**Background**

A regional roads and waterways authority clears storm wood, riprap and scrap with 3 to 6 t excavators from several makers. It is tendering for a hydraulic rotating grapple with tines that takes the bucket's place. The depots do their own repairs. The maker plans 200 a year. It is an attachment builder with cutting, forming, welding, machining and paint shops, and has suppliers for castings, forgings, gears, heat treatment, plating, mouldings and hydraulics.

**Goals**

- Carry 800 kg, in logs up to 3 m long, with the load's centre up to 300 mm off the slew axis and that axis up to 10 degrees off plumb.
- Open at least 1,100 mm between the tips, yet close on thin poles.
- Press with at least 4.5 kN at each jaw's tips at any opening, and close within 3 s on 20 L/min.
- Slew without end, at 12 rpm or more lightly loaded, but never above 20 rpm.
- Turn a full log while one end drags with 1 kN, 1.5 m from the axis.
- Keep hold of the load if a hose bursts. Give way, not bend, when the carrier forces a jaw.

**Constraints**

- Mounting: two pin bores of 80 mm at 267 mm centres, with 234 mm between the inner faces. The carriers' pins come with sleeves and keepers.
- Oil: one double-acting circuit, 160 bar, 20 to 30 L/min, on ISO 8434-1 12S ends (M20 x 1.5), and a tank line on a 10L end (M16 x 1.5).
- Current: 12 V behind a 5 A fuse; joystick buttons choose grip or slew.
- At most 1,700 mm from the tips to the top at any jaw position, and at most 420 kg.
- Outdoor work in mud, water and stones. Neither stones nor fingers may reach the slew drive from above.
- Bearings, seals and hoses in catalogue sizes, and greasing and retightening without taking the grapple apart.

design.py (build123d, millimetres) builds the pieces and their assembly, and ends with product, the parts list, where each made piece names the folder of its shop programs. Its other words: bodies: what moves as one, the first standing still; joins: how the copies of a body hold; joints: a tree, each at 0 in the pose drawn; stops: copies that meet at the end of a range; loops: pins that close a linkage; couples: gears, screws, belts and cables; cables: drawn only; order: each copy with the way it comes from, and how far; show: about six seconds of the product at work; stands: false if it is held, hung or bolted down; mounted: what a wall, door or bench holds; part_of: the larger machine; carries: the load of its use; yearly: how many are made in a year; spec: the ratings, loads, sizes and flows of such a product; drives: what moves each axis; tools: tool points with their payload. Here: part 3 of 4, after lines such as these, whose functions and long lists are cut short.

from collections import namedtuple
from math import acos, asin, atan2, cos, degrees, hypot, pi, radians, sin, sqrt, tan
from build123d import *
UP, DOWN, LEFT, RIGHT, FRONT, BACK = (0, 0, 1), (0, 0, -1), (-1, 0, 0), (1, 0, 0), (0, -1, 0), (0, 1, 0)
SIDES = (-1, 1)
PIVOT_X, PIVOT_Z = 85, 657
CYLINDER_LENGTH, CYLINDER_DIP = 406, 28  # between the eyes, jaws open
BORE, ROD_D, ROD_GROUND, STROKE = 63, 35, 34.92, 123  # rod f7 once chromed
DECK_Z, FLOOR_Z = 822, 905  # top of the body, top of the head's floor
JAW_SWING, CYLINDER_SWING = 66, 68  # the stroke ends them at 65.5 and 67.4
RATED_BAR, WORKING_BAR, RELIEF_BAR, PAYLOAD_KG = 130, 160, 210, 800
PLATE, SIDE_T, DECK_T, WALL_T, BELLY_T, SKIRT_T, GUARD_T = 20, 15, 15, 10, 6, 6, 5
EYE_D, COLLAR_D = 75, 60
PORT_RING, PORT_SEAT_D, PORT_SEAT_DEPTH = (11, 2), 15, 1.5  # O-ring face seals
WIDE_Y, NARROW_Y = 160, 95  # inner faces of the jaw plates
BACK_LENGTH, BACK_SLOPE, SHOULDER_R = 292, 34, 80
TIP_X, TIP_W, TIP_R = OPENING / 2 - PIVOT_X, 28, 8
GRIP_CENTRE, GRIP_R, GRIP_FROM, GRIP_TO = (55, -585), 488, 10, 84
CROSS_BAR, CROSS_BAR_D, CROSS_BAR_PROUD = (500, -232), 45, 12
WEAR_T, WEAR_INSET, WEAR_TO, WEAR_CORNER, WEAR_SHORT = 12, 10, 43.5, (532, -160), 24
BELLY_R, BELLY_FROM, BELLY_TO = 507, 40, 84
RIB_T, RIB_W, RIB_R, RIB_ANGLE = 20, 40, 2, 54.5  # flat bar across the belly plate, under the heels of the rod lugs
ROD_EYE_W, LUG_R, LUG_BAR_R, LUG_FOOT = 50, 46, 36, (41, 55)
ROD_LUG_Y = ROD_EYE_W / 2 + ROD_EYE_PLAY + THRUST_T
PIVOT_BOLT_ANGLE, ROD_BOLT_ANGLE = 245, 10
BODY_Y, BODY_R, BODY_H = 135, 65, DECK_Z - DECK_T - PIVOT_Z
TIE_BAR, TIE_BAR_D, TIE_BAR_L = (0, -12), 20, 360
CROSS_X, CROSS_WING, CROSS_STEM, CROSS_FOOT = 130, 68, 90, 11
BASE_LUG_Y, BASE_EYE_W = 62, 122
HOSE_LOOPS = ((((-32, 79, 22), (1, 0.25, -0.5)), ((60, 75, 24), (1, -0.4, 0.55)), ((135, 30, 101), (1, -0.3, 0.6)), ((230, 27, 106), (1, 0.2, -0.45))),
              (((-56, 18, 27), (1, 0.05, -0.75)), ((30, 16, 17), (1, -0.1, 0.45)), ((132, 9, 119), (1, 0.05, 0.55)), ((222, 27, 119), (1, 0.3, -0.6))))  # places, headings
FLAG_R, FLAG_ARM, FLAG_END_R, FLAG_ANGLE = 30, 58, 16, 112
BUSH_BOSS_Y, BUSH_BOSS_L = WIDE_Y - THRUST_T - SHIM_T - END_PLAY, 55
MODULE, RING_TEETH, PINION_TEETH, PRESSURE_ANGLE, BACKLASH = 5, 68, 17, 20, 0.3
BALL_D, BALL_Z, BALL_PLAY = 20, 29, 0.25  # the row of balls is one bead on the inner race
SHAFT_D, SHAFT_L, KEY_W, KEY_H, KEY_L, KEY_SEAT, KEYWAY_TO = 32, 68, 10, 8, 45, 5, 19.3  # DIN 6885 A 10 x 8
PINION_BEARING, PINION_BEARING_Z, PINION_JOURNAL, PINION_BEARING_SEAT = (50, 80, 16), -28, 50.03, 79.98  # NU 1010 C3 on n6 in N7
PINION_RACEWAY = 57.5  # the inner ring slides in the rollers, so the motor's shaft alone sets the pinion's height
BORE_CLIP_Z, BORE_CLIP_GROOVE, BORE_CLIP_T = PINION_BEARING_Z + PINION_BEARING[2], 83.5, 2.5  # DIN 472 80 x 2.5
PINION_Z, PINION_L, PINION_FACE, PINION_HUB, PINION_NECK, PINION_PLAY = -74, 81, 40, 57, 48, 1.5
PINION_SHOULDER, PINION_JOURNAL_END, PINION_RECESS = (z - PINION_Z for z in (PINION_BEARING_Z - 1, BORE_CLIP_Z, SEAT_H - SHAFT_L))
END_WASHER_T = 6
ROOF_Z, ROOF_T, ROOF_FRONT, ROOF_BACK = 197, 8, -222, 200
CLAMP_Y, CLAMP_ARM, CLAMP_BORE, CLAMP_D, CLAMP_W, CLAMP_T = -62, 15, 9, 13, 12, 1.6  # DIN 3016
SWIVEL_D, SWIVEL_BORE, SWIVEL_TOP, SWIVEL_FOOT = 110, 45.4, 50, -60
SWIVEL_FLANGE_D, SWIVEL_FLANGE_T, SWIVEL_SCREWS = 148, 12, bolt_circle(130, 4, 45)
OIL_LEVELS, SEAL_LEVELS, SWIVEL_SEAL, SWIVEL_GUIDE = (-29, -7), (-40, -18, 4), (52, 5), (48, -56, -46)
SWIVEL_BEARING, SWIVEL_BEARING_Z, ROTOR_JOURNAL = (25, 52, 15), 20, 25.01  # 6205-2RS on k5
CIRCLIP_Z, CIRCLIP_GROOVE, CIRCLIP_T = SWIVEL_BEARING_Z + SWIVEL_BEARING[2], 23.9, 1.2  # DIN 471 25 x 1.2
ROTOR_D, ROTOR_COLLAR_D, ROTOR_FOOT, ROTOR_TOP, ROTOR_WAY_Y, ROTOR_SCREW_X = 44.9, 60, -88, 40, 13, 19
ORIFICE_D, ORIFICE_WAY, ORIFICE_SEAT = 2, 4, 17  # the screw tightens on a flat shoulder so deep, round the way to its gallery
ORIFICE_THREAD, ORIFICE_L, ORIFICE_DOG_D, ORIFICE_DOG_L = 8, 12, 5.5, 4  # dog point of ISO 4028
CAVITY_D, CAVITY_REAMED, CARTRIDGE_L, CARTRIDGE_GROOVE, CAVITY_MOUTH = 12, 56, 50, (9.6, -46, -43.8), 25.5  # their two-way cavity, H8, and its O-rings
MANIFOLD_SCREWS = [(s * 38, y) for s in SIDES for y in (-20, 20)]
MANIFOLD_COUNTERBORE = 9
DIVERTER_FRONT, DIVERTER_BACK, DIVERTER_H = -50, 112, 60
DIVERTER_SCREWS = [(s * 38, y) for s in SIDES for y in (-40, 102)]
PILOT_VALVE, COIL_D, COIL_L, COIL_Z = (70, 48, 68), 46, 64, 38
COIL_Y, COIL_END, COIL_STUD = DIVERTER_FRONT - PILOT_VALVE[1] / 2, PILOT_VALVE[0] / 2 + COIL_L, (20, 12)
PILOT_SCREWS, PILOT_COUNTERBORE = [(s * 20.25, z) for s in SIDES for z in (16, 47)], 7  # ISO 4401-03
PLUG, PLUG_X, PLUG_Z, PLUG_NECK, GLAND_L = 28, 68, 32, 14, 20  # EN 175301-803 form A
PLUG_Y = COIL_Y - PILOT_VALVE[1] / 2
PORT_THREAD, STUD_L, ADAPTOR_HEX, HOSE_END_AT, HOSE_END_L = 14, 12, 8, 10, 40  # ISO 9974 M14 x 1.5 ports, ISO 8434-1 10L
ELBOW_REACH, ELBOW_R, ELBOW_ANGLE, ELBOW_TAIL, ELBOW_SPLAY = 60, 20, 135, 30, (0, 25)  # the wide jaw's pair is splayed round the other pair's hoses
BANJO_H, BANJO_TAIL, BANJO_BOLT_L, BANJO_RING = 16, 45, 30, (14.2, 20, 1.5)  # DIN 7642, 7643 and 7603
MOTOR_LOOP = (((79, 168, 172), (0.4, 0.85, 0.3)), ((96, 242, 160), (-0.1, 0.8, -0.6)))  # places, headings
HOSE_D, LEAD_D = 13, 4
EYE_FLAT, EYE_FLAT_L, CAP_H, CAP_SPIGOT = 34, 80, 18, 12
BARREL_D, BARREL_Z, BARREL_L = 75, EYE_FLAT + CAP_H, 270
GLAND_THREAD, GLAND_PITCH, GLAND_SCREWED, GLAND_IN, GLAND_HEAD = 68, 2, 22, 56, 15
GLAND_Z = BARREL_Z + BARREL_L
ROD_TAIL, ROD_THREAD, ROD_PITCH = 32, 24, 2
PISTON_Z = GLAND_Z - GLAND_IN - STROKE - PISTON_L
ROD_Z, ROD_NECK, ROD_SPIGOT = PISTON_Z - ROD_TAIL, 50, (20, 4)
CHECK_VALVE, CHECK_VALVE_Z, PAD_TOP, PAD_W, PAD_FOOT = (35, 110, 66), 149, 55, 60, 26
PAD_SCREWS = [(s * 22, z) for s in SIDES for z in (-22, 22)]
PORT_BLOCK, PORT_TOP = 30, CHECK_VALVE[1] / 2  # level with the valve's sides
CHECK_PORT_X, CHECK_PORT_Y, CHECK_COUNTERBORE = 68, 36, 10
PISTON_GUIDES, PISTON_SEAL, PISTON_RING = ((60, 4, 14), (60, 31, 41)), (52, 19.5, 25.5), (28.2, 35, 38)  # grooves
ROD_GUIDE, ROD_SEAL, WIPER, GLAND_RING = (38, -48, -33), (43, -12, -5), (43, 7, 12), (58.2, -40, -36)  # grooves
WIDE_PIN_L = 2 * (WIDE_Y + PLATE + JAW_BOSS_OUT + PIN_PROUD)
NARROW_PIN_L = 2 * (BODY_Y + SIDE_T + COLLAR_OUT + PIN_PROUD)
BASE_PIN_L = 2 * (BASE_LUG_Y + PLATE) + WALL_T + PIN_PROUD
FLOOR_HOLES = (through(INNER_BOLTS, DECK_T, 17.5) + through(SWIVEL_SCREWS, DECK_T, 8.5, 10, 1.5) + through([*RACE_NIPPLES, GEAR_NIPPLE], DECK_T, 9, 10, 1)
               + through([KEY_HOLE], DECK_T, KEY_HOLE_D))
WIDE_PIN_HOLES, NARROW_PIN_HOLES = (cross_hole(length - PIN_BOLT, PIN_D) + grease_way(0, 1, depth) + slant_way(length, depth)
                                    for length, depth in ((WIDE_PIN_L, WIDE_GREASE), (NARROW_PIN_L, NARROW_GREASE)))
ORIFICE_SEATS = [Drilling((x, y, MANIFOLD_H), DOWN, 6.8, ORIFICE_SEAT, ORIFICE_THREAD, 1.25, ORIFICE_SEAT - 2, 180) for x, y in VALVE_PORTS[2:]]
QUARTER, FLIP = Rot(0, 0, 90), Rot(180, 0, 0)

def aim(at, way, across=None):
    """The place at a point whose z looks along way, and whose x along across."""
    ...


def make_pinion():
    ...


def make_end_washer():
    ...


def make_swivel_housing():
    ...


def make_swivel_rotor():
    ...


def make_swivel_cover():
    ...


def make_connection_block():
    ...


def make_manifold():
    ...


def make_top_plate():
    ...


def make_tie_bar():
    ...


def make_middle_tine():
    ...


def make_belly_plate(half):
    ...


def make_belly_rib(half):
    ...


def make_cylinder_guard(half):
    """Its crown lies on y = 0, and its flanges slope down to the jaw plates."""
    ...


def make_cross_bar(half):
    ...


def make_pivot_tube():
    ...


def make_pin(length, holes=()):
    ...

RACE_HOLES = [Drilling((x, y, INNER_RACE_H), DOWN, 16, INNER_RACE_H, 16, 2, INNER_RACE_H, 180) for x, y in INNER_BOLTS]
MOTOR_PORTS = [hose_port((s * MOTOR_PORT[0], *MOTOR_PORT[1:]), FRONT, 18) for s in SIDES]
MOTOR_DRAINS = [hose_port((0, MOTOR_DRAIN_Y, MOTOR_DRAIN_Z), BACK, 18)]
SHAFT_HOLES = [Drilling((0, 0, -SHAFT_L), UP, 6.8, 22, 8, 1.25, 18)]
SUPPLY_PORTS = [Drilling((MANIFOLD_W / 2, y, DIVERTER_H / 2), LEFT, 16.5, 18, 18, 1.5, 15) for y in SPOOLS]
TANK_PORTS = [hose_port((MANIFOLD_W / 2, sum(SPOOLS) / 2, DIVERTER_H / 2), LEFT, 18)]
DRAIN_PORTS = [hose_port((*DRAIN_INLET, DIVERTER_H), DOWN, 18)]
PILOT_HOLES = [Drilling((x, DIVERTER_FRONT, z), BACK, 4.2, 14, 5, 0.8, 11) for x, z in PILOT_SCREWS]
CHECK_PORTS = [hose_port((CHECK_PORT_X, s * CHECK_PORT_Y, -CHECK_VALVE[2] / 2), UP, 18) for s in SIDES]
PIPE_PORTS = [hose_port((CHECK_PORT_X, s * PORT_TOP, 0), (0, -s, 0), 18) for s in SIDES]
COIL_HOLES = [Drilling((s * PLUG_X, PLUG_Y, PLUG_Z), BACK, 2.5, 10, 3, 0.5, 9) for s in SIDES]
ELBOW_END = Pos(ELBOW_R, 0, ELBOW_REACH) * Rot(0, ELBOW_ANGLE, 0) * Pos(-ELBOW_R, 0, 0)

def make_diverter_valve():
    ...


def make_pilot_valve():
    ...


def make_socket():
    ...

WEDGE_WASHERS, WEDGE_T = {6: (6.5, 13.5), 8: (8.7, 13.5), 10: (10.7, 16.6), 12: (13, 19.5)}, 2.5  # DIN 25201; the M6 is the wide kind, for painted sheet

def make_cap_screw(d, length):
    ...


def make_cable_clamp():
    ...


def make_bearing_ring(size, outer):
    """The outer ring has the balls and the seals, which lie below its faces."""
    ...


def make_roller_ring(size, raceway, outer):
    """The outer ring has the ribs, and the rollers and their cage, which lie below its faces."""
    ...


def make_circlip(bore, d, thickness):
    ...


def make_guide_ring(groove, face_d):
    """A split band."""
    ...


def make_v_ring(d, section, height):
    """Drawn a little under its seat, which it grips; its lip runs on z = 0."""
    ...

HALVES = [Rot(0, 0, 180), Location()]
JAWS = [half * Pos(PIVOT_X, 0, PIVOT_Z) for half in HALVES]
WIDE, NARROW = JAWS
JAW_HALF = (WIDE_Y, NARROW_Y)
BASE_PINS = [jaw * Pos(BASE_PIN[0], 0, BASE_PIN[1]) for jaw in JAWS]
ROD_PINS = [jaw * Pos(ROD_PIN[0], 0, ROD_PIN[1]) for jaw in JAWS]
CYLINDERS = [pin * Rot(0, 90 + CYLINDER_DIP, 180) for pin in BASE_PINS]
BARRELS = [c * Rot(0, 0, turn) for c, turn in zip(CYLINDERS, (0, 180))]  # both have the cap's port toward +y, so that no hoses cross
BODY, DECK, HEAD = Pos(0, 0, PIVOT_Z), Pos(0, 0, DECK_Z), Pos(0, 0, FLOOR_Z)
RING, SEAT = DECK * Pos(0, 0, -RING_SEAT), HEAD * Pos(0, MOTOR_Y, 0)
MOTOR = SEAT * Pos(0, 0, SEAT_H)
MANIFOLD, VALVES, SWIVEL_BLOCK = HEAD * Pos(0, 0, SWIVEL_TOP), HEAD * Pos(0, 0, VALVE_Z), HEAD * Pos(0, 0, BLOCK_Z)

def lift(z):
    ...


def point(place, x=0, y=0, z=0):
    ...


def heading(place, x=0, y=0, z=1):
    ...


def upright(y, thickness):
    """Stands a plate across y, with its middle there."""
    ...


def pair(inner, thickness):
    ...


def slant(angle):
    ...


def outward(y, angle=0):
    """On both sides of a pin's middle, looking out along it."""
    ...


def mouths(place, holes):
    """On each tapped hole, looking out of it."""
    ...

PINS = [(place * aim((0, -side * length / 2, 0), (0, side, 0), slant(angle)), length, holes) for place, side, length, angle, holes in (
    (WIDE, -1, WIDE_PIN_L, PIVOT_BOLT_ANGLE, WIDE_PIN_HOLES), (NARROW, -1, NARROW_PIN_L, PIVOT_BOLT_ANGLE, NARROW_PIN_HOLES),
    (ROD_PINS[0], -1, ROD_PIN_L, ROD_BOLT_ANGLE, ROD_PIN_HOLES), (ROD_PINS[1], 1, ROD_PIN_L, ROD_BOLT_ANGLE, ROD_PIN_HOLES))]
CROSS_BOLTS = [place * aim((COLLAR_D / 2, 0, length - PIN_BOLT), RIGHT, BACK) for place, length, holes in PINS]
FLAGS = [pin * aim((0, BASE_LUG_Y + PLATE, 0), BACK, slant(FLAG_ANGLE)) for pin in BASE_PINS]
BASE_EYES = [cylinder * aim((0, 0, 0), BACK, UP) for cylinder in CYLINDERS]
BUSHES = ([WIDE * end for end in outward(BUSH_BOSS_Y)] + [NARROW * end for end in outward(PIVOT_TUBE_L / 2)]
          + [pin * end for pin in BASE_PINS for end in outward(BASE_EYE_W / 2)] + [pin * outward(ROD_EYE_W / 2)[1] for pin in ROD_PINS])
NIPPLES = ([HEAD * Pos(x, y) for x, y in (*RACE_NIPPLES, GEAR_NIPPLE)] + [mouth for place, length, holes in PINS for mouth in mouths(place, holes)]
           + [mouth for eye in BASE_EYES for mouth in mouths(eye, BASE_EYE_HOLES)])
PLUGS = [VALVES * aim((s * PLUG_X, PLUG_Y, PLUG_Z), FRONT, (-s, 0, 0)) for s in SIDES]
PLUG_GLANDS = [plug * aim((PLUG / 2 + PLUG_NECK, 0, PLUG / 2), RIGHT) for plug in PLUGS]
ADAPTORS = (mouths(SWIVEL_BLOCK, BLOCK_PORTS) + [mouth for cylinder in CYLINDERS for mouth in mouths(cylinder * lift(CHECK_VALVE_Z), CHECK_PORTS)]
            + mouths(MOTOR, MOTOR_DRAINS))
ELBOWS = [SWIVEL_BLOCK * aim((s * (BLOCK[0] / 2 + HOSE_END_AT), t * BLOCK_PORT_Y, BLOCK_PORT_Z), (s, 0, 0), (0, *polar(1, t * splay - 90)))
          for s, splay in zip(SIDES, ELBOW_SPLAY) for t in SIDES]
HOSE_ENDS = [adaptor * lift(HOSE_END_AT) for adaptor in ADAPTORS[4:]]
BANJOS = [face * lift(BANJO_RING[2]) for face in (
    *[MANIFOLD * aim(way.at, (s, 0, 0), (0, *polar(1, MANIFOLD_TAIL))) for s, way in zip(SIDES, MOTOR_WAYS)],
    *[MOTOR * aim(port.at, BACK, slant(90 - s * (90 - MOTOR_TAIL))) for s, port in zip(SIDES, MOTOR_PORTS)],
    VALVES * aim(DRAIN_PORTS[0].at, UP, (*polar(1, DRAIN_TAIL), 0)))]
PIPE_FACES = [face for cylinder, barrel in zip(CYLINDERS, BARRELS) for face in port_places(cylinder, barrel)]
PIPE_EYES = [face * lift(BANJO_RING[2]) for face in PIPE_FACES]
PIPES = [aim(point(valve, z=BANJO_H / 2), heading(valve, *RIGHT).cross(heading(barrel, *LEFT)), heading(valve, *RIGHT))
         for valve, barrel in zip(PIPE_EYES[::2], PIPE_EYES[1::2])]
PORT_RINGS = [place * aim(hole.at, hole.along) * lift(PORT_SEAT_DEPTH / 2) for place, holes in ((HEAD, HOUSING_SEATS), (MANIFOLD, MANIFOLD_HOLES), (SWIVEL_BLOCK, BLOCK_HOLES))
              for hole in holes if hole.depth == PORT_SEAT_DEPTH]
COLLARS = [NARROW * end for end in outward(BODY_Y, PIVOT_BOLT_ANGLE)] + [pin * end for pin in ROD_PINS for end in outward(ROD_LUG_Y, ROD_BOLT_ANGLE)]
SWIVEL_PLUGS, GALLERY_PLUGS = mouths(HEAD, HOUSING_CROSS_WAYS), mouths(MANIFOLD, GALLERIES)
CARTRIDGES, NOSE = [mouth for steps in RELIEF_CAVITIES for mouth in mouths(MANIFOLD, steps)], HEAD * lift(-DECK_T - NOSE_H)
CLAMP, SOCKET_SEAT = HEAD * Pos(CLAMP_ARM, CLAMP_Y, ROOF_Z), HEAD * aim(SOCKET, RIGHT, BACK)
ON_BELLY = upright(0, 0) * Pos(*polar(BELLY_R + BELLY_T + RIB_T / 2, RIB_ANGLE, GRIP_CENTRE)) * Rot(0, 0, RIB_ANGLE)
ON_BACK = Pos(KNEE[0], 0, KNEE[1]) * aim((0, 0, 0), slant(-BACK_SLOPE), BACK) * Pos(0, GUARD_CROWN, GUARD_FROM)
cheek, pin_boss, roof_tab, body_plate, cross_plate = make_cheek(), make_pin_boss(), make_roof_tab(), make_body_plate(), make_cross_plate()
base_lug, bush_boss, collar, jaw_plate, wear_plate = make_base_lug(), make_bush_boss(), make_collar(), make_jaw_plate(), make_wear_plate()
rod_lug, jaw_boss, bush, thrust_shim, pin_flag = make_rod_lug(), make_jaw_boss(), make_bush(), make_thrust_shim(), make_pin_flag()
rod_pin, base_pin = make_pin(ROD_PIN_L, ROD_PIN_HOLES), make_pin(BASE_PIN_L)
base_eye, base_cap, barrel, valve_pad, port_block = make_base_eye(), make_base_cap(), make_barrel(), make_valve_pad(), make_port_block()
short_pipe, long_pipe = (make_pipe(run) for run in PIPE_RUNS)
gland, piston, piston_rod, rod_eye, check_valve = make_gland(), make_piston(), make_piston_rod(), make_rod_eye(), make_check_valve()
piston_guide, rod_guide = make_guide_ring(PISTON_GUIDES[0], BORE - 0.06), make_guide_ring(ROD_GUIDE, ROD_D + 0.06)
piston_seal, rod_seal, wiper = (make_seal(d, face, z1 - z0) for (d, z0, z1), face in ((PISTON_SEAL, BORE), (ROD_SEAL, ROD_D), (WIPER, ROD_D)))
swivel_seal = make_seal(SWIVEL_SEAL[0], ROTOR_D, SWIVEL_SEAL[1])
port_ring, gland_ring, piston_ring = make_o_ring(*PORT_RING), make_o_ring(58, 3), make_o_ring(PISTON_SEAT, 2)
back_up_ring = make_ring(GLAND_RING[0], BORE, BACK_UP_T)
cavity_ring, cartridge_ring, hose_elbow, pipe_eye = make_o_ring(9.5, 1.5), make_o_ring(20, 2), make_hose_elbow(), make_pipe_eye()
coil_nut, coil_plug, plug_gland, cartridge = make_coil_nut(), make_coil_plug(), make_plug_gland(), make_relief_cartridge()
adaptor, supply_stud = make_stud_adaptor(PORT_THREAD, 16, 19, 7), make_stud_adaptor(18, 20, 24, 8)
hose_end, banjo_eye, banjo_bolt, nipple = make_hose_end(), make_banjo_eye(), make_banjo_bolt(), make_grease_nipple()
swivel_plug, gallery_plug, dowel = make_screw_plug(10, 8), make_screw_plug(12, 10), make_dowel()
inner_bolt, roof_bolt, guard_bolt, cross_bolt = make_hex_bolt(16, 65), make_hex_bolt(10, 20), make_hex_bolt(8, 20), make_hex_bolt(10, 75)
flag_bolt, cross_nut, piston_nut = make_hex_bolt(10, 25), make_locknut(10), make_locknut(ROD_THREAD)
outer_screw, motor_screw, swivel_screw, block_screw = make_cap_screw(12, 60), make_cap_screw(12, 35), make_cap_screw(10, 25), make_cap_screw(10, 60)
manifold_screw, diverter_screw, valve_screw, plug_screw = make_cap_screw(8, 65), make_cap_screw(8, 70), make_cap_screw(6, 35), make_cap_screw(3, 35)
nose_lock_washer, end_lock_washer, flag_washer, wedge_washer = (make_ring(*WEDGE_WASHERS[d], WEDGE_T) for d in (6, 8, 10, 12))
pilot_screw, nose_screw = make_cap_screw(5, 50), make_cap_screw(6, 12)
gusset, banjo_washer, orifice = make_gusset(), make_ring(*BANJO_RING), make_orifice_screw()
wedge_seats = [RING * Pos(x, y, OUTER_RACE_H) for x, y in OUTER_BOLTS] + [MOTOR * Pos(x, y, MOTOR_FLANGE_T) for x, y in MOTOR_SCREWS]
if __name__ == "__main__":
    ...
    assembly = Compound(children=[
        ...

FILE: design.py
        *[place * lift(WEDGE_T) * motor_screw for place in wedge_seats[12:]],  # Motor screw
        SEAT * lift(PINION_Z) * QUARTER * make_pinion(),  # Pinion-1
        MOTOR * lift(-SHAFT_L - END_WASHER_T) * make_end_washer(),  # End washer-1
        MOTOR * lift(-SHAFT_L - END_WASHER_T) * FLIP * end_lock_washer,  # End lock washer-1
        MOTOR * lift(-SHAFT_L - END_WASHER_T - WEDGE_T) * FLIP * make_cap_screw(8, 20),  # End screw-1
        SEAT * lift(PINION_Z + PINION_SHOULDER) * make_roller_ring(PINION_BEARING, PINION_RACEWAY, False),  # Pinion bearing inner-1
        SEAT * lift(PINION_BEARING_Z) * make_roller_ring(PINION_BEARING, PINION_RACEWAY, True),  # Pinion bearing outer-1
        SEAT * lift(BORE_CLIP_Z) * make_circlip(69.5, BORE_CLIP_GROOVE, BORE_CLIP_T),  # Bore circlip-1

        HEAD * make_swivel_housing(),  # Swivel housing-1
        HEAD * make_swivel_rotor(),  # Swivel rotor-1
        HEAD * lift(CIRCLIP_Z) * make_swivel_cover(),  # Swivel cover-1
        *[HEAD * lift(z - SWIVEL_SEAL[1] / 2) * swivel_seal for z in SEAL_LEVELS],  # Swivel seal
        HEAD * lift(SWIVEL_GUIDE[1]) * make_guide_ring(SWIVEL_GUIDE, ROTOR_D + 0.1),  # Swivel guide ring-1
        HEAD * lift(SWIVEL_BEARING_Z) * make_bearing_ring(SWIVEL_BEARING, False),  # Swivel bearing inner-1
        HEAD * lift(SWIVEL_BEARING_Z) * make_bearing_ring(SWIVEL_BEARING, True),  # Swivel bearing outer-1
        HEAD * lift(CIRCLIP_Z) * make_circlip(CIRCLIP_GROOVE, 30, CIRCLIP_T),  # Circlip-1
        HEAD * lift(SWIVEL_FOOT) * FLIP * make_v_ring(ROTOR_COLLAR_D, 5, 7),  # Swivel V-ring-1
        *[place * FLIP * lift(1) * swivel_plug for place in SWIVEL_PLUGS],  # Swivel plug
        *[HEAD * Pos(x, y, SWIVEL_FLANGE_T) * swivel_screw for x, y in SWIVEL_SCREWS],  # Swivel screw
        SWIVEL_BLOCK * make_connection_block(),  # Connection block-1
        *[SWIVEL_BLOCK * Pos(s * ROTOR_SCREW_X, 0) * FLIP * block_screw for s in SIDES],  # Block screw
        *[place * port_ring for place in PORT_RINGS],  # Port O-ring

        MANIFOLD * make_manifold(),  # Manifold-1
        *[VALVES * Pos(x, y, -MANIFOLD_COUNTERBORE) * manifold_screw for x, y in MANIFOLD_SCREWS],  # Manifold screw
        *[place * FLIP * lift(1) * gallery_plug for place in GALLERY_PLUGS],  # Gallery plug
        *[place * cartridge for place in CARTRIDGES],  # Relief cartridge

        *[place * lift(sum(CARTRIDGE_GROOVE[1:]) / 2) * cavity_ring for place in CARTRIDGES],  # Cavity O-ring
        *[place * lift(-PORT_SEAT_DEPTH / 2) * cartridge_ring for place in CARTRIDGES],  # Cartridge O-ring
        *[place * FLIP * lift(ORIFICE_SEAT - ORIFICE_L) * orifice for place in mouths(MANIFOLD, ORIFICE_SEATS)],  # Orifice screw
        VALVES * make_diverter_valve(),  # Diverter valve-1
        VALVES * make_pilot_valve(),  # Pilot valve-1
        *[VALVES * aim((x, PLUG_Y + PILOT_COUNTERBORE, z), FRONT) * pilot_screw for x, z in PILOT_SCREWS],  # Pilot screw
        *[VALVES * aim((s * COIL_END, COIL_Y, COIL_Z), (s, 0, 0)) * coil_nut for s in SIDES],  # Coil nut
        *[VALVES * Pos(x, y, DIVERTER_H) * diverter_screw for x, y in DIVERTER_SCREWS],  # Diverter screw
        *[place * supply_stud for place in mouths(VALVES, SUPPLY_PORTS)],  # Supply stud
        mouths(VALVES, TANK_PORTS)[0] * adaptor,  # Tank stud-1
        *[place * coil_plug for place in PLUGS],  # Coil plug
        *[place * plug_gland for place in PLUG_GLANDS],  # Plug gland
        *[place * lift(PLUG) * plug_screw for place in PLUGS],  # Plug screw
        SOCKET_SEAT * make_socket(),  # Socket-1
        CLAMP * make_cable_clamp(),  # Cable clamp-1
        CLAMP * lift(-CLAMP_T) * FLIP * make_cap_screw(5, 8),  # Clamp screw-1
        *[place * lift(z) * banjo_washer for z in (-BANJO_RING[2], BANJO_H) for place in BANJOS],  # Banjo washer
        *[place * banjo_eye for place in BANJOS],  # Banjo eye
        *[place * lift(BANJO_H + BANJO_RING[2]) * banjo_bolt for place in BANJOS],  # Banjo bolt
        *[place * adaptor for place in ADAPTORS],  # Stud adaptor
        *[place * hose_end for place in HOSE_ENDS],  # Hose end
        *[place * hose_elbow for place in ELBOWS],  # Hose elbow

        DECK * lift(-DECK_T) * make_top_plate(),  # Top plate-1
        *[BODY * side * body_plate for side in pair(BODY_Y, SIDE_T)],  # Body plate
        *[BODY * QUARTER * side * cross_plate for side in reversed(pair(CROSS_X, WALL_T))],  # Cross plate
        *[pin * side * base_lug for pin in BASE_PINS for side in pair(BASE_LUG_Y, PLATE)],  # Base lug
        *[half * BODY * side * gusset for half in HALVES for side in pair(BASE_LUG_Y + (PLATE - SIDE_T) / 2, SIDE_T)],  # Gusset
        *[WIDE * end * bush_boss for end in outward(BUSH_BOSS_Y)],  # Bush boss
        *[place * collar for place in COLLARS],  # Collar
        BODY * aim((TIE_BAR[0], 0, TIE_BAR[1]), BACK) * make_tie_bar(),  # Tie bar-1

        *[jaw * side * jaw_plate for jaw, half in zip(JAWS, JAW_HALF) for side in pair(half, PLATE)],  # Jaw plate
        *[jaw * side * wear_plate for jaw, half in zip(JAWS, JAW_HALF) for side in pair(half + PLATE, WEAR_T)],  # Wear plate
        WIDE * upright(0, PLATE) * make_middle_tine(),  # Middle tine-1
        WIDE * upright(0, 0) * Pos(*GRIP_CENTRE) * make_belly_plate(WIDE_Y),  # Wide belly plate-1
        NARROW * upright(0, 0) * Pos(*GRIP_CENTRE) * make_belly_plate(NARROW_Y),  # Narrow belly plate-1
        WIDE * ON_BELLY * make_belly_rib(WIDE_Y),  # Wide rib-1
        NARROW * ON_BELLY * make_belly_rib(NARROW_Y),  # Narrow rib-1
        WIDE * ON_BACK * make_cylinder_guard(WIDE_Y),  # Wide guard-1
        NARROW * ON_BACK * make_cylinder_guard(NARROW_Y),  # Narrow guard-1
        WIDE * upright(0, 0) * Pos(*CROSS_BAR) * make_cross_bar(WIDE_Y),  # Wide cross bar-1
        NARROW * upright(0, 0) * Pos(*CROSS_BAR) * make_cross_bar(NARROW_Y),  # Narrow cross bar-1
        *[jaw * side * rod_lug for jaw in JAWS for side in pair(ROD_LUG_Y, SIDE_T)],  # Rod lug
        *[WIDE * end * jaw_boss for end in outward(WIDE_Y, PIVOT_BOLT_ANGLE)],  # Jaw boss
        NARROW * upright(0, 0) * make_pivot_tube(),  # Pivot tube-1

        PINS[0][0] * make_pin(WIDE_PIN_L, WIDE_PIN_HOLES),  # Wide pivot pin-1
        PINS[1][0] * make_pin(NARROW_PIN_L, NARROW_PIN_HOLES),  # Narrow pivot pin-1
        *[place * rod_pin for place, length, holes in PINS[2:]],  # Rod pin
        *[place * lift(WALL_T - BASE_PIN_L) * base_pin for place in FLAGS],  # Base pin
        *[place * pin_flag for place in FLAGS],  # Pin flag
        *[place * Pos(FLAG_ARM, 0, WALL_T) * flag_washer for place in FLAGS],  # Flag washer
        *[place * Pos(FLAG_ARM, 0, WALL_T + WEDGE_T) * flag_bolt for place in FLAGS],  # Flag bolt
        *[place * cross_bolt for place in CROSS_BOLTS],  # Cross bolt
        *[place * lift(-COLLAR_D) * FLIP * cross_nut for place in CROSS_BOLTS],  # Cross nut
        *[place * bush for place in BUSHES],  # Bush
        *[place * thrust_shim for place in BUSHES[:4]],  # Thrust shim
        *[place * nipple for place in NIPPLES],  # Grease nipple

        *[place * base_eye for place in BASE_EYES],  # Base eye
        *[c * lift(EYE_FLAT) * base_cap for c in CYLINDERS],  # Base cap
        *[place * lift(BARREL_Z) * barrel for place in BARRELS],  # Barrel
        *[c * aim((0, 0, CHECK_VALVE_Z), RIGHT, UP) * valve_pad for c in CYLINDERS],  # Valve pad
        *[face * lift(-PORT_TOP) * port_block for face in PIPE_FACES[1::2]],  # Port block
        *[place * short_pipe for place in PIPES[::2]],  # Short pipe
        *[place * long_pipe for place in PIPES[1::2]],  # Long pipe
        *[place * pipe_eye for place in PIPE_EYES],  # Pipe eye
        *[place * lift(z) * banjo_washer for z in (-BANJO_RING[2], BANJO_H) for place in PIPE_EYES],  # Banjo washer
        *[place * lift(BANJO_H + BANJO_RING[2]) * banjo_bolt for place in PIPE_EYES],  # Pipe bolt
        *[c * lift(CHECK_VALVE_Z) * check_valve for c in CYLINDERS],  # Check valve
        *[c * aim((PAD_TOP + CHECK_VALVE[0] - CHECK_COUNTERBORE, y, CHECK_VALVE_Z + z), RIGHT) * valve_screw for c in CYLINDERS for y, z in PAD_SCREWS],  # Valve screw
        *[c * lift(GLAND_Z) * gland for c in CYLINDERS],  # Gland
        *[c * lift(GLAND_Z + sum(GLAND_RING[1:]) / 2) * gland_ring for c in CYLINDERS],  # Gland O-ring
        *[c * lift(GLAND_Z + GLAND_RING[2]) * back_up_ring for c in CYLINDERS],  # Back-up ring
        *[c * lift(GLAND_Z + ROD_GUIDE[1]) * rod_guide for c in CYLINDERS],  # Rod guide ring
        *[c * lift(GLAND_Z + ROD_SEAL[1]) * rod_seal for c in CYLINDERS],  # Rod seal
        *[c * lift(GLAND_Z + WIPER[1]) * wiper for c in CYLINDERS],  # Wiper
        *[c * lift(ROD_Z) * piston_rod for c in CYLINDERS],  # Piston rod
        *[c * aim((0, -ROD_EYE_W / 2, CYLINDER_LENGTH), BACK, UP) * rod_eye for c in CYLINDERS],  # Rod eye
        *[c * lift(PISTON_Z) * piston for c in CYLINDERS],  # Piston
        *[c * lift(PISTON_Z) * FLIP * piston_nut for c in CYLINDERS],  # Piston nut
        *[c * lift(PISTON_Z + sum(PISTON_RING[1:]) / 2) * piston_ring for c in CYLINDERS],  # Piston O-ring
        *[c * lift(PISTON_Z + PISTON_SEAL[1]) * piston_seal for c in CYLINDERS],  # Piston seal
        *[c * lift(PISTON_Z + groove[1]) * piston_guide for c in CYLINDERS for groove in PISTON_GUIDES],  # Piston guide ring
    ])


# ---------------------------------------------------------------- product
S355, C45, CASE_STEEL = "structural steel S355", "steel C45", "case-hardening steel 16MnCr5"
TEAL, BLACK, BRIGHT, ZINC = "#1fb4c6 paint", "#151515 paint", "steel", "zinc steel"
SLEWING_RING = "four-point ball slewing ring bearing 170 x 350 x 70, external gear module 5, 68 teeth"
ORBITAL_MOTOR = "hydraulic orbital motor BMR 250, 250 cm3, 175 bar, SAE A flange, 32 mm keyed shaft, case drain"
ROLLER_BEARING = "cylindrical roller bearing NU 1010 C3, 50 x 80 x 16"  # static rating 56 kN, for 30 kN when the reliefs stop a load
COIL_PLUG = "valve connector plug EN 175301-803 form A with cable gland"


def made(material, finish, *names, **more):
    return {name: {"folder": name.lower().replace(" ", "_"), "material": material, "finish": finish, **more} for name in names}


def bought(name, finish, material="steel", **more):
    return {"bought": name, "finish": finish, "material": material, **more}


def thread(d, pitch, z0, z1, male=True):
    return {"male": male, "d": d, "pitch": pitch, "from": [0, 0, z0], "to": [0, 0, z1]}


def tapped(holes):
    return [{"male": False, "d": h.tap, "pitch": h.pitch, "from": h.at, "to": Vector(h.at) + Vector(h.along) * h.thread} for h in holes if h.tap]


def copies(name, first, last=None):
    return [f"{name}-{k}" for k in range(first, (last or first) + 1)]


def joined(how, base, *others):
    return [[other, base, how] for other in others]


def put(names, way=None, travel=0):
    step = {"put": [names] if isinstance(names, str) else names}
    return {**step, "from": way, "travel": travel} if travel else step


def wound(band):
    return {"put": [band], "in_place": "wound"}


def each(name, places, first, last, travel, way=1):
    """One step for each copy, along its own axis."""
    return [put(f"{name}-{k}", heading(places[k - 1], z=way), travel) for k in range(first, last + 1)]


def jaw_copies(n, name):
    twins = [copy for piece in ("Jaw plate", "Wear plate", "Rod lug") for copy in copies(piece, 2 * n - 1, 2 * n)]
    return [*twins, f"{name} belly plate-1", f"{name} rib-1", f"{name} guard-1", f"{name} cross bar-1", *copies("Collar", 2 * n + 1, 2 * n + 2), f"Rod pin-{n}",
            f"Cross bolt-{n + 2}", f"Cross nut-{n + 2}", f"Grease nipple-{n + 7}"]


def barrel_copies(n):
    single = ("Base eye", "Base cap", "Barrel", "Valve pad", "Short pipe", "Long pipe", "Check valve", "Gland", "Gland O-ring", "Back-up ring", "Rod guide ring",
              "Rod seal", "Wiper")
    twins = (("Port block", 0), ("Bush", 4), ("Stud adaptor", 4), ("Hose end", 0))
    fours = (("Valve screw", 0), ("Pipe eye", 0), ("Pipe bolt", 0), ("Banjo washer", 10), ("Banjo washer", 18))
    return [*[f"{piece}-{n}" for piece in single], *[copy for piece, before in twins for copy in copies(piece, before + 2 * n - 1, before + 2 * n)],
            *[copy for piece, before in fours for copy in copies(piece, before + 4 * n - 3, before + 4 * n)], f"Grease nipple-{n + 9}"]


def rod_copies(n):
    return [*[f"{piece}-{n}" for piece in ("Piston rod", "Rod eye", "Piston", "Piston nut", "Piston O-ring", "Piston seal")],
            *copies("Piston guide ring", 2 * n - 1, 2 * n), f"Bush-{n + 8}"]


def side_joins(n, name):
    """MAG welds of a jaw, its lugs on the body and its cylinder; the oil pipes are TIG welded."""
    belly, rib, bar, joins = f"{name} belly plate-1", f"{name} rib-1", f"{name} cross bar-1", []
    for k in (2 * n - 1, 2 * n):
        joins += joined("weld", f"Jaw plate-{k}", f"Wear plate-{k}", belly, rib, bar, f"{name} guard-1", f"Jaw boss-{k}" if n == 1 else "Pivot tube-1")
        joins += joined("weld", f"Rod lug-{k}", belly, rib, bar, f"Collar-{k + 2}") + joined("weld", f"Wear plate-{k}", bar)
        joins += joined("weld", f"Base lug-{k}", "Top plate-1", f"Cross plate-{n}") + joined("weld", f"Barrel-{n}", f"Port block-{k}")
        joins += joined("weld", f"Gusset-{k}", "Top plate-1", f"Cross plate-{n}")
        joins += joined("press", f"Base eye-{n}", f"Bush-{k + 4}") + joined("press", f"Bush boss-{k}" if n == 1 else "Pivot tube-1", f"Bush-{k}")
    return (joins + joined("weld", belly, rib) + joined("weld", f"Base cap-{n}", f"Base eye-{n}", f"Barrel-{n}") + joined("weld", f"Valve pad-{n}", f"Barrel-{n}")
            + joined("weld", f"Short pipe-{n}", *copies("Pipe eye", 4 * n - 3, 4 * n - 2)) + joined("weld", f"Long pipe-{n}", *copies("Pipe eye", 4 * n - 1, 4 * n))
            + joined("weld", f"Rod eye-{n}", f"Piston rod-{n}") + joined("press", f"Rod eye-{n}", f"Bush-{n + 8}") + joined("weld", f"Base pin-{n}", f"Pin flag-{n}"))


def jaw_steps(n, name):
    """Welds a jaw, slides it over its cylinder and pins it."""
    jaw, cylinder, twins = JAWS[n - 1], CYLINDERS[n - 1], (2 * n - 1, 2 * n)
    sides = [(k, heading(jaw, 0, s, 0)) for k, s in zip(twins, SIDES)]
    lugs = [{"group": f"rod lug {k}", "steps": [put(f"Rod lug-{k}"), put(f"Collar-{k + 2}", -way, 60)]} for k, way in sides]
    weld = [put(f"{name} cross bar-1"), *([put("Middle tine-1", BACK, 240)] if n == 1 else []), *[put(f"@rod lug {k}", way, 220) for k, way in sides],
            put(f"{name} rib-1", heading(jaw, *slant(180 + RIB_ANGLE)), 60), put(f"{name} belly plate-1", heading(jaw, *slant(180 + BELLY_FROM)), 120),
            put(f"Jaw plate-{twins[0]}", sides[0][1], 80), *([put("Pivot tube-1", BACK, 60)] if n == 2 else []), put(f"Jaw plate-{twins[1]}", sides[1][1], 80),
            *[put(f"Wear plate-{k}", way, 50) for k, way in sides], *[put(f"Jaw boss-{k}", way, 40) for k, way in sides if n == 1],
            put(f"{name} guard-1", heading(jaw, *slant(90 - BACK_SLOPE)), 60), *(each("Bush", BUSHES, 3, 4, 60) if n == 2 else [])]
    pins = [put(pin, heading(PINS[k][0], z=-1), PINS[k][1] + 120) for pin, k in ((f"{name} pivot pin-1", n - 1), (f"Rod pin-{n}", n + 1))]
    under_guard = [heading(CROSS_BOLTS[n + 1], z=-18), heading(cylinder, z=-187), (0, 10, 0), heading(cylinder, 250, 0, 0)]
    locks = [*each("Cross bolt", CROSS_BOLTS, n, n, 80), *each("Cross nut", CROSS_BOLTS, n, n, 18, -1),
             *each("Cross bolt", CROSS_BOLTS, n + 2, n + 2, 80), {"put": [f"Cross nut-{n + 2}"], "path": under_guard}]
    return [*lugs, {"group": f"{name} jaw", "steps": weld}, {"put": [f"@{name} jaw"], "path": [heading(cylinder, -12, 0, 0), heading(cylinder, z=600)]},
            put(copies("Thrust shim", *twins), DOWN, 120), *pins, *locks]


def pipe_steps(n):
    """Welds each pipe to its eyes on a jig, and bolts it between valve and barrel."""
    steps = []
    for name, first in (("Short pipe", 4 * n - 3), ("Long pipe", 4 * n - 1)):
        eyes, out = (first, first + 1), heading(PIPE_EYES[first])
        steps += [{"group": f"{name} {n}", "steps": [put(f"{name}-{n}"), *[put(f"Pipe eye-{k}", heading(PIPE_EYES[k - 1], *LEFT), 15) for k in eyes]]},
                  put([f"Banjo washer-{k + 10}" for k in eyes], out, 10), put(f"@{name} {n}", out, 20), put([f"Banjo washer-{k + 18}" for k in eyes], out, 10),
                  put(copies("Pipe bolt", *eyes), out, 40)]
    return steps


def cylinder_steps(n):
    """Welds and seals a cylinder, and pins it to the body. Pad and port blocks are welded all round on the bare barrel, which is then drilled and honed."""
    c, twins = CYLINDERS[n - 1], (2 * n - 1, 2 * n)
    out, top = heading(c), heading(c, 1, 0, 0)
    return [
        {"group": f"gland {n}", "steps": [put(f"Gland-{n}"), wound(f"Rod guide ring-{n}"), put(f"Rod seal-{n}", out, 40), put(f"Wiper-{n}", out, 20),
                                         wound(f"Back-up ring-{n}"), put(f"Gland O-ring-{n}", -out, 30)]},
        {"group": f"piston {n}", "steps": [put(f"Piston-{n}"), put(f"Piston seal-{n}", out, 40), wound(f"Piston guide ring-{twins[0]}"),
                                          wound(f"Piston guide ring-{twins[1]}"), put(f"Piston O-ring-{n}", out, 15)]},
        {"group": f"rod {n}", "steps": [put(f"Piston rod-{n}"), put(f"Rod eye-{n}", out, 20), *each("Bush", BUSHES, n + 8, n + 8, 60), put(f"@gland {n}", -out, 300),
                                       put(f"@piston {n}", -out, 100), put(f"Piston nut-{n}", -out, 40)]},
        {"group": f"cylinder {n}", "steps": [
            put(f"Barrel-{n}"), put(f"Valve pad-{n}", top, 30), *each("Port block", PIPE_FACES[1::2], *twins, 30), put(f"Base cap-{n}", -out, 60), put(f"Base eye-{n}", -out, 30),
            *each("Bush", BUSHES, 2 * n + 3, 2 * n + 4, 60), put(f"@rod {n}", out, 300), put(f"Check valve-{n}", top, 30),
            put(copies("Valve screw", 4 * n - 3, 4 * n), top, 55), *pipe_steps(n), *each("Stud adaptor", ADAPTORS, 2 * n + 3, 2 * n + 4, 20),
            *each("Grease nipple", NIPPLES, n + 9, n + 9, 15)]},
        put(f"@cylinder {n}", out, 150),
        {"group": f"base pin {n}", "steps": [put(f"Base pin-{n}"), put(f"Pin flag-{n}", heading(FLAGS[n - 1]), 20)]},
        put(f"@base pin {n}", heading(FLAGS[n - 1]), 280), *each("Flag washer", FLAGS, n, n, 10), *each("Flag bolt", FLAGS, n, n, 35)]


def grip_hose(n, body, line):
    """475 long and sleeved: from an elbow on the far side of the connection block, in a shallow loop under it, and over the base eye to a check valve.
    Line 0 opens and line 1 closes. Each hose keeps its own lane, and its least radius over the barrel's swing is 65 or more."""
    side, lane = SIDES[n - 1], SIDES[line]
    start, end = ELBOWS[4 - 2 * n + line] * ELBOW_END, HOSE_ENDS[line if n == 1 else 3 - line]
    way = [["body", (side * x, lane * y, PIVOT_Z + z), (side * dx, lane * dy, dz)] for (x, y, z), (dx, dy, dz) in HOSE_LOOPS[n - 1]]
    return {"d": HOSE_D, "finish": "black rubber", "through": [["body", point(start, z=ELBOW_TAIL), heading(start)], *way, [body, point(end, z=HOSE_END_L), heading(end, z=-1)]]}


def banjo_tail(place, way=1):
    return ["head", point(place, BANJO_TAIL, 0, BANJO_H / 2), heading(place, way, 0, 0)]


def motor_hose(k):
    """245 long, in one arch of radius 65 or more."""
    s = SIDES[k]
    way = [["head", point(HEAD, s * x, y, z), (s * dx, dy, dz)] for (x, y, z), (dx, dy, dz) in MOTOR_LOOP]
    return {"d": HOSE_D, "finish": TEAL, "through": [banjo_tail(BANJOS[k]), *way, banjo_tail(BANJOS[k + 2], -1)]}


def drain_hose():
    return {"d": HOSE_D, "finish": TEAL, "through": [banjo_tail(BANJOS[4]), ["head", point(HOSE_ENDS[4], z=HOSE_END_L), BACK]]}


def coil_lead(k):
    s, start = SIDES[k], point(PLUG_GLANDS[k], z=GLAND_L)
    lane, run, end = s * (LEAD_D / 2 + 0.1), FLOOR_Z + ROOF_Z - CLAMP_D / 2, point(SOCKET_SEAT, -s * 2.5, 0, -12)
    return {"d": LEAD_D, "finish": "black rubber", "through": [
        ["head", start, (-s, 0, 0)], ["head", (s * 4, start.Y, start.Z + 17), UP], *[["head", (lane, y, run), BACK] for y in (start.Y + 28, CLAMP_Y, CLAMP_Y + CLAMP_W / 2)],
        ["head", (28, end.Y, run), RIGHT], ["head", end, RIGHT]]}


def oil_flow(start, end, bore=4):
    return {"of": "oil", "bar": WORKING_BAR, "in": start, "out": end, "bore": bore}


def cylinder_newtons(bar):
    return round(bar / 10 * pi * BORE ** 2 / 4, -2)


JAW_NAMES = ((1, "wide"), (2, "narrow"))

product = {
    "name": "Hydraulic rotating grapple, five tines",
    "yearly": 200,
    "pieces": {
        **made(S355, TEAL, "Floor", threads=tapped(FLOOR_HOLES)),
        **made(S355, TEAL, "Cheek", "Pin boss", "Front wall", "Roof tab", "Roof", "Socket tab", "Motor guard", "Skirt", "Skirt nose", "Pinion guard", "Motor seat"),
        **made(S355, BLACK, "Top plate", "Body plate", "Cross plate", "Base lug", "Bush boss", "Collar", "Tie bar", "Jaw plate", "Wear plate", "Middle tine",
               "Wide belly plate", "Narrow belly plate", "Wide guard", "Narrow guard", "Wide cross bar", "Narrow cross bar", "Rod lug", "Jaw boss", "Pivot tube",
               "Wide rib", "Narrow rib", "Gusset", "Pin flag", "Base eye", "Base cap", "Valve pad", "Port block", "Short pipe", "Long pipe", "Rod eye"),
        **made(S355, BLACK, "Barrel", threads=[thread(GLAND_THREAD, GLAND_PITCH, BARREL_L - 21, BARREL_L, False)]),
        **made(C45, "blackened steel", "Gland", threads=[thread(GLAND_THREAD, GLAND_PITCH, -GLAND_SCREWED, -4)]),
        **made(C45, "chrome", "Piston rod", threads=[thread(ROD_THREAD, ROD_PITCH, 0, ROD_TAIL - 2)]),
        **made(C45, "chrome", "Swivel rotor"),
        **made(C45, TEAL, "Swivel housing", "Manifold"),
        **made(C45, "blackened steel", "Wide pivot pin", "Narrow pivot pin", "Rod pin", "Base pin", "Connection block", "End washer", "Swivel cover", "Thrust shim"),
        **made(C45, BRIGHT, "Piston"),
        **made(CASE_STEEL, BRIGHT, "Pinion", "Bush"),
        "Outer race": bought(SLEWING_RING, BRIGHT, grams=12500),
        "Inner race": bought(SLEWING_RING, BRIGHT, grams=11000, threads=tapped(RACE_HOLES)),
        "Slew motor": bought(ORBITAL_MOTOR, TEAL, "cast iron", grams=7800, threads=tapped(MOTOR_PORTS + MOTOR_DRAINS)),
        "Motor shaft": bought(ORBITAL_MOTOR, BRIGHT, grams=700, threads=tapped(SHAFT_HOLES)),
        "Key": bought("parallel key DIN 6885 A 10 x 8 x 45", BRIGHT),
        "Pinion bearing inner": bought(ROLLER_BEARING, BRIGHT, grams=80),
        "Pinion bearing outer": bought(ROLLER_BEARING, BRIGHT, grams=200),
        "Bore circlip": bought("circlip DIN 472 80 x 2.5", "blackened steel", "spring steel", flexible=True),
        "Swivel bearing inner": {"bought": "BEARING 6205"},
        "Swivel bearing outer": {"bought": "BEARING 6205"},
        "Circlip": bought("circlip DIN 471 25 x 1.2", "blackened steel", "spring steel", flexible=True),
        "Race V-ring": bought("V-ring seal VL-250", "black rubber", "rubber NBR"),
        "Swivel V-ring": bought("V-ring seal VA-60", "black rubber", "rubber NBR"),
        "Swivel seal": bought("polyurethane rotary seal 45 x 52 x 4", "blue plastic", "TPU"),
        "Piston seal": bought("polyurethane piston seal 63 x 52 x 4.8", "blue plastic", "TPU"),
        "Rod seal": bought("polyurethane rod seal 35 x 43 x 5.6", "blue plastic", "TPU"),
        "Wiper": bought("polyurethane wiper seal 35 x 43 x 4", "blue plastic", "TPU"),
        "Piston guide ring": bought("PTFE guide band 9.8 x 1.5, cut to length", "brown plastic", "PTFE", flexible=True),
        "Swivel guide ring": bought("PTFE guide band 9.8 x 1.5, cut to length", "brown plastic", "PTFE", flexible=True),
        "Rod guide ring": bought("PTFE guide band 14.8 x 1.5, cut to length", "brown plastic", "PTFE", flexible=True),
        "Port O-ring": {"bought": "ORING 11x2", "material": "rubber NBR"},
        "Gland O-ring": {"bought": "ORING 58x3", "material": "rubber NBR"},
        "Back-up ring": bought("PTFE back-up ring 58.2 x 63 x 1.4, scarf cut", "white plastic", "PTFE", flexible=True),  # drawn closed
        "Piston O-ring": {"bought": "ORING 25x2", "material": "rubber NBR"},  # 90 Shore A
        "Cavity O-ring": {"bought": "ORING 9.5x1.5", "material": "rubber NBR"},  # 90 Shore A
        "Cartridge O-ring": {"bought": "ORING 20x2", "material": "rubber NBR"},
        "Access cap": bought("rubber blanking cap for a 25 mm hole", "black rubber", "rubber EPDM"),
        "Diverter valve": bought("hydraulic diverter valve, two pilot-operated spools, tank port, 40 L/min, 250 bar", TEAL, "cast iron", grams=7000,
                                 threads=tapped(SUPPLY_PORTS + TANK_PORTS + DRAIN_PORTS + PILOT_HOLES)),
        "Pilot valve": bought("hydraulic 4/3 solenoid valve NG6, spring centred, two coils 12 V 30 W", "#1b4f80 paint", "cast iron", grams=1900, threads=tapped(COIL_HOLES) + [
            {"male": True, "d": COIL_STUD[0], "pitch": 1, "from": [s * COIL_END, COIL_Y, COIL_Z], "to": [s * (COIL_END + COIL_STUD[1]), COIL_Y, COIL_Z]} for s in SIDES]),
        "Coil nut": bought("knurled cap nut M20 x 1", "black plastic", "PA6", grams=25, threads=[thread(COIL_STUD[0], 1, 0, COIL_STUD[1] + 3, False)]),
        "Coil plug": bought(COIL_PLUG, "#4a4f55 plastic", "PA6", grams=22),
        "Plug gland": bought(COIL_PLUG, "#e8641e plastic", "PA6", grams=6),
        "Socket": bought("panel socket connector M12, 4 pins, 12 V 4 A, IP67", ZINC, "brass", grams=25, threads=[thread(16, 1.5, 0, -12)]),
        "Relief cartridge": bought("hydraulic relief valve cartridge M20 x 1.5, set to 170 bar", TEAL, grams=400, threads=[thread(20, 1.5, -2, -13)]),
        "Check valve": bought(f"double hydraulic overcentre valve: two pilot-operated checks with reliefs set to {RELIEF_BAR} bar, 30 L/min", BLACK, grams=1700,
                              threads=tapped(CHECK_PORTS + PIPE_PORTS)),
        "Supply stud": bought("stud coupling ISO 8434-1 12S, M18 x 1.5", ZINC, threads=[thread(18, 1.5, 0, -STUD_L)]),  # its M20 x 1.5 end takes the carrier's hose
        "Tank stud": bought("stud coupling ISO 8434-1 10L, M14 x 1.5", ZINC, threads=[thread(PORT_THREAD, 1.5, 0, -STUD_L)]),  # its M16 x 1.5 end takes the carrier's tank line
        "Stud adaptor": bought("stud coupling ISO 8434-1 10L, M14 x 1.5", BLACK, threads=[thread(PORT_THREAD, 1.5, 0, -STUD_L), thread(16, 1.5, ADAPTOR_HEX, ADAPTOR_HEX + 11)]),
        "Hose end": bought("crimped hose fitting DKOL 10L with union nut", BLACK, threads=[thread(16, 1.5, 0, 9, False)]),
        "Hose elbow": bought("crimped hose fitting DKOL 10L, 135 degrees, with union nut", BLACK, threads=[thread(16, 1.5, 0, 9, False)]),
        "Pipe eye": bought("weld-on banjo fitting DIN 7642, 14 mm, for 10 mm pipe", BLACK),
        "Banjo eye": bought("crimped banjo hose fitting 14 mm", TEAL),
        **{name: bought("banjo bolt DIN 7643 M14 x 1.5", finish, threads=[thread(PORT_THREAD, 1.5, -BANJO_H, -BANJO_BOLT_L)])
           for name, finish in (("Banjo bolt", TEAL), ("Pipe bolt", BLACK))},
        "Banjo washer": bought("copper sealing washer DIN 7603 A 14 x 20", "copper", "copper"),
        "Orifice screw": bought("orifice set screw M8 x 12 with dog point, 2 mm hole", BRIGHT, threads=[thread(ORIFICE_THREAD, 1.25, 0, ORIFICE_L - ORIFICE_DOG_L)]),
        "Swivel plug": bought("screw plug DIN 906 M10 x 1", ZINC, threads=[thread(10, 1, 0, 8)]),
        "Gallery plug": bought("screw plug DIN 906 M12 x 1.5", TEAL, threads=[thread(12, 1.5, 0, 10)]),
        "Grease nipple": bought("grease nipple DIN 71412 A M10 x 1", ZINC, threads=[thread(10, 1, 0, -5.5)]),
        "Wedge washer": bought("wedge lock washer DIN 25201 M12", ZINC),
        "Flag washer": bought("wedge lock washer DIN 25201 M10", BLACK),
        "End lock washer": bought("wedge lock washer DIN 25201 M8", ZINC),
        "Nose lock washer": bought("wedge lock washer DIN 25201 M6, wide", TEAL),
        "Cable clamp": bought("lined cable clamp DIN 3016, 9 x 12", ZINC),
        "Clamp screw": {"bought": "ISO4762 M5x8"},
        "Nose screw": {"bought": "ISO4762 M6x12", "finish": TEAL},
        "Dowel": {"bought": "ISO2338 10x20"},
        "Outer race screw": {"bought": "ISO4762 M12x60"},  # class 10.9, tightened to 100 N m
        "Inner race bolt": {"bought": "ISO4017 M16x65"},  # class 10.9, tightened to 250 N m
        "Inner race washer": {"bought": "ISO7089 M16"},
        "Motor screw": {"bought": "ISO4762 M12x35"},
        "End screw": {"bought": "ISO4762 M8x20"},
        "Swivel screw": {"bought": "ISO4762 M10x25"},
        "Block screw": {"bought": "ISO4762 M10x60"},
        "Manifold screw": {"bought": "ISO4762 M8x65"},
        "Diverter screw": {"bought": "ISO4762 M8x70"},
        "Valve screw": {"bought": "ISO4762 M6x35", "finish": BLACK},
        "Pilot screw": {"bought": "ISO4762 M5x50"},
        "Plug screw": {"bought": "ISO4762 M3x35"},
        "Roof bolt": {"bought": "ISO4017 M10x20", "finish": TEAL},
        "Roof washer": {"bought": "ISO7089 M10", "finish": TEAL},
        "Guard bolt": {"bought": "ISO4017 M8x20", "finish": TEAL},
        "Guard washer": {"bought": "ISO7089 M8", "finish": TEAL},
        "Flag bolt": {"bought": "ISO4017 M10x25", "finish": BLACK},
        "Cross bolt": {"bought": "ISO4017 M10x75", "finish": BLACK},
        "Cross nut": {"bought": "ISO7040 M10", "finish": BLACK},
        "Piston nut": {"bought": "ISO10511 M24x2"},  # with this fine pitch it is sold as ISO 10512
    },

    "bodies": {
        "head": ["Floor-1"],
        "body": ["Top plate-1", *copies("Body plate", 1, 2), *copies("Cross plate", 1, 2), *copies("Base lug", 1, 4), *copies("Bush boss", 1, 2), *copies("Collar", 1, 2),
                 *copies("Gusset", 1, 4), *copies("Flag washer", 1, 2),
                 "Tie bar-1", *copies("Bush", 1, 2), *copies("Thrust shim", 1, 4), "Narrow pivot pin-1", "Cross bolt-2", "Cross nut-2", *copies("Grease nipple", 6, 7),
                 *copies("Base pin", 1, 2), *copies("Pin flag", 1, 2), *copies("Flag bolt", 1, 2), "Outer race-1", *copies("Dowel", 1, 2), *copies("Wedge washer", 1, 12),
                 *copies("Outer race screw", 1, 12), "Swivel rotor-1", "Swivel bearing inner-1", "Circlip-1", "Swivel V-ring-1", "Connection block-1",
                 *copies("Block screw", 1, 2), *copies("Port O-ring", 7, 8), *copies("Stud adaptor", 1, 4), *copies("Hose elbow", 1, 4)],
        "pinion": ["Pinion-1", "Motor shaft-1", "Key-1", "End washer-1", "End lock washer-1", "End screw-1", "Pinion bearing inner-1"],
        "wide jaw": [*jaw_copies(1, "Wide"), "Middle tine-1", *copies("Jaw boss", 1, 2), "Wide pivot pin-1", "Cross bolt-1", "Cross nut-1", *copies("Grease nipple", 4, 5)],
        "narrow jaw": [*jaw_copies(2, "Narrow"), "Pivot tube-1", *copies("Bush", 3, 4)],
        **{f"{name} barrel": barrel_copies(n) for n, name in JAW_NAMES},
        **{f"{name} rod": rod_copies(n) for n, name in JAW_NAMES},
    },
    "joins": [  # MAG fillet welds
        *joined("weld", "Floor-1", "Cheek-1", "Cheek-2", "Front wall-1", "Skirt-1", "Skirt nose-1", "Motor seat-1"), *joined("weld", "Skirt-1", "Skirt nose-1"),
        *joined("weld", "Roof-1", "Socket tab-1"), *joined("press", "Floor-1", "Access cap-1"),
        *[join for n in (1, 2) for join in joined("weld", f"Cheek-{n}", "Front wall-1", *copies("Pin boss", 2 * n - 1, 2 * n), *copies("Roof tab", 2 * n - 1, 2 * n))],
        *joined("weld", "Top plate-1", *copies("Body plate", 1, 2), *copies("Cross plate", 1, 2)),
        *[join for n in (1, 2) for join in joined("weld", f"Body plate-{n}", *copies("Cross plate", 1, 2), f"Bush boss-{3 - n}", f"Collar-{n}", "Tie bar-1")],
        *side_joins(1, "Wide"), *side_joins(2, "Narrow"), *joined("weld", "Middle tine-1", "Wide cross bar-1", "Wide belly plate-1", "Wide rib-1"),
        *joined("press", "Outer race-1", *copies("Dowel", 1, 2)), *joined("press", "Inner race-1", *copies("Dowel", 3, 4)),
        *joined("press", "Motor seat-1", "Pinion bearing outer-1"), *joined("press", "Pinion-1", "Pinion bearing inner-1"),
        *joined("press", "Swivel rotor-1", "Swivel bearing inner-1", "Swivel V-ring-1"), *joined("press", "Inner race-1", "Race V-ring-1"),  # V-rings are stretched on
    ],
    "joints": [
        {"name": "slew", "type": "hinge", "on": "head", "moves": "body", "at": point(RING, z=BALL_Z), "axis": UP},
        {"name": "pinion", "type": "hinge", "on": "head", "moves": "pinion", "at": SEAT.position, "axis": UP},
        *[{"name": f"{name} jaw", "type": "hinge", "on": "body", "moves": f"{name} jaw", "at": JAWS[n - 1].position, "axis": heading(JAWS[n - 1], *BACK),
           "range": [0, JAW_SWING]} for n, name in JAW_NAMES],
        *[{"name": f"{name} swing", "type": "hinge", "on": "body", "moves": f"{name} barrel", "at": BASE_PINS[n - 1].position, "axis": heading(JAWS[n - 1], *BACK),
           "range": [0, CYLINDER_SWING]} for n, name in JAW_NAMES],
        *[{"name": f"{name} stroke", "type": "slide", "on": f"{name} barrel", "moves": f"{name} rod", "at": point(CYLINDERS[n - 1], z=GLAND_Z),
           "axis": heading(CYLINDERS[n - 1]), "range": [0, STROKE]} for n, name in JAW_NAMES],
    ],
    "loops": [{"between": [f"{name} rod", f"{name} jaw"], "at": ROD_PINS[n - 1].position, "axis": BACK} for n, name in JAW_NAMES],
    "stops": [{"joint": f"{name} stroke", "at": at, "between": [f"{moving}-{n}", f"{fixed}-{n}"]} for n, name in JAW_NAMES
              for at, moving, fixed in ((0, "Piston", "Base cap"), (STROKE, "Piston", "Gland"))],
    "couples": [{"follows": "pinion", "drive": "slew", "ratio": -RING_TEETH / PINION_TEETH, "between": ["Pinion-1", "Outer race-1"]}],
    # The motor gives 440 N m at 130 bar and 530 at 160; its orifices pass 15 L/min (90 degrees/s) lightly loaded, and half that at the rated torque.
    # The cylinders share 25 L/min, and pull with 0.69 of their push.
    # The brakes are trapped oil: check valves hold the jaws, the shut spool and the relief cartridges the motor
    "drives": [
        {"joint": "slew", "by": ["Slew motor-1", "Motor shaft-1"], "rated": 1700, "peak": 2100, "speed": 90, "brake": True},
        *[{"joint": f"{name} stroke", "by": [f"Barrel-{n}", f"Piston-{n}"], "rated": cylinder_newtons(RATED_BAR), "peak": cylinder_newtons(WORKING_BAR),
           "speed": 67, "brake": True} for n, name in JAW_NAMES],
    ],
    # One load lies in both jaws; each is given half of it at its tips
    "tools": [{"on": tine, "at": point(jaw, TIP_X, 0, -PIVOT_Z), "payload_kg": PAYLOAD_KG / 2} for tine, jaw in zip(("Middle tine-1", "Jaw plate-3"), JAWS)],
    # Oil: one double-acting circuit of the carrier, 160 bar, 20 to 30 L/min, on the two supply studs of the diverter valve, and a tank line on the stud between them.
    #   Grip: diverter, manifold, swivel, connection block, four hoses, check valves, pipes, cylinders.
    #   At rest the diverter vents both grip lines to the tank, so a jaw that the carrier forces gives way when its check valve relieves, at 210 bar.
    #   Slew: diverter, two orifices, manifold with its two cross-line relief cartridges, two hoses, motor; a third hose drains the motor's case to the tank port.
    #   The hoses are SAE 100 R17 DN6: 210 bar, least radius 50.
    #   The pilot valve and the diverter are sold as a pair; the ports between them aren't drawn
    # Current: 12 V from the carrier's joystick buttons, behind its 5 A fuse, to the socket under the roof; a lead of 2 x 0.75 mm2 to each coil, 2.5 A.
    #   One coil selects grip and the other slew. Without current the spools spring shut; the carrier's lockout lever cuts the oil.
    # The hoses come crimped to their fittings and the leads potted in the socket; the grip hoses slide in their loops as the barrels swing
    "cables": [*[grip_hose(n, f"{name} barrel", line) for n, name in JAW_NAMES for line in (0, 1)], motor_hose(0), motor_hose(1), drain_hose(), coil_lead(0), coil_lead(1)],
    # Each weldment is dressed, faced, line-bored and painted before anything is pressed or screwed into it.
    # Screws without a wedge washer or lock nut, the orifices and the glands go in with thread locker, the screw plugs with sealant. The roller bearing is packed with grease.
    "order": [
        put("Top plate-1"), put(copies("Cross plate", 1, 2), DOWN, 40), put(copies("Base lug", 1, 4), DOWN, 160), put(copies("Gusset", 1, 4), DOWN, 160),
        *[step for n, way, inward in ((1, FRONT, BACK), (2, BACK, FRONT)) for step in (
            {"group": f"body side {n}", "steps": [put(f"Body plate-{n}"), put(f"Bush boss-{3 - n}", way, 70), put(f"Collar-{n}", inward, 70)]}, put(f"@body side {n}", way, 100))],
        put("Tie bar-1", FRONT, 380), *each("Bush", BUSHES, 1, 2, 60),
        {"group": "ring", "steps": [put(["Outer race-1", "Inner race-1"]), put(copies("Dowel", 1, 2), DOWN, 20), put(copies("Dowel", 3, 4), UP, 20)]},
        put("@ring", UP, 40), put(copies("Wedge washer", 1, 12), UP, 40), put(copies("Outer race screw", 1, 12), UP, 90), put("Race V-ring-1", UP, 40),
        *[{"group": f"cheek {n}", "steps": [put(f"Cheek-{n}"), put(copies("Pin boss", 2 * n - 1, 2 * n), way, 50), put(copies("Roof tab", 2 * n - 1, 2 * n), inward, 30)]}
          for n, way, inward in ((1, LEFT, RIGHT), (2, RIGHT, LEFT))],
        {"group": "motor", "steps": [put(["Slew motor-1", "Motor shaft-1"]), put("Key-1", BACK, 20)]},
        {"group": "pinion", "steps": [put("Pinion-1"), put("Pinion bearing inner-1", UP, 45)]},
        {"group": "head", "steps": [put("Floor-1"), put("Motor seat-1", UP, 30), put("Skirt nose-1", DOWN, 30), put("Skirt-1", DOWN, 80), put("@cheek 1", UP, 30),
                                    put("@cheek 2", UP, 30), put("Front wall-1", FRONT, 80), put("Pinion bearing outer-1", UP, 55),
                                    put("Bore circlip-1", UP, 40), put("@pinion", DOWN, 100), put("@motor", UP, 90),
                                    put(copies("Wedge washer", 13, 16), UP, 180), put(copies("Motor screw", 1, 4), UP, 200),
                                    put("End washer-1", DOWN, 40), put("End lock washer-1", DOWN, 40), put("End screw-1", DOWN, 50)]},
        put("@head", UP, 100), put(copies("Inner race washer", 1, 12), UP, 30), put(copies("Inner race bolt", 1, 12), UP, 80), put(copies("Grease nipple", 1, 3), UP, 30),
        put("Access cap-1", UP, 20),
        {"group": "rotor", "steps": [put("Connection block-1"), put(copies("Port O-ring", 7, 8), UP, 10), put("Swivel rotor-1", UP, 20),
                                     put(copies("Block screw", 1, 2), DOWN, 70), put("Swivel V-ring-1", UP, 120)]},
        {"group": "swivel", "steps": [put("Swivel housing-1"), *each("Swivel plug", SWIVEL_PLUGS, 1, 2, 30), put("Swivel seal-3", DOWN, 80), put("Swivel seal-2", DOWN, 55),
                                      put("Swivel seal-1", DOWN, 35), wound("Swivel guide ring-1"), put("@rotor", DOWN, 120),
                                      put(["Swivel bearing inner-1", "Swivel bearing outer-1"], UP, 40), put("Circlip-1", UP, 25), put("Swivel cover-1", UP, 25)]},
        put("@swivel", UP, 160), put(copies("Swivel screw", 1, 4), UP, 70), *each("Stud adaptor", ADAPTORS, 1, 4, 20),
        put(copies("Port O-ring", 1, 2), UP, 10),
        *[{"group": f"relief {n}", "steps": [put(f"Relief cartridge-{n}"), *each("Cartridge O-ring", CARTRIDGES, n, n, 60, -1),
                                             *each("Cavity O-ring", CARTRIDGES, n, n, 15, -1)]} for n in (1, 2)],
        {"group": "manifold", "steps": [put("Manifold-1"), *each("Gallery plug", GALLERY_PLUGS, 1, 4, 20), *[put(f"@relief {n}", heading(CARTRIDGES[n - 1]), 60) for n in (1, 2)],
                                        put(copies("Orifice screw", 1, 2), UP, 25)]},
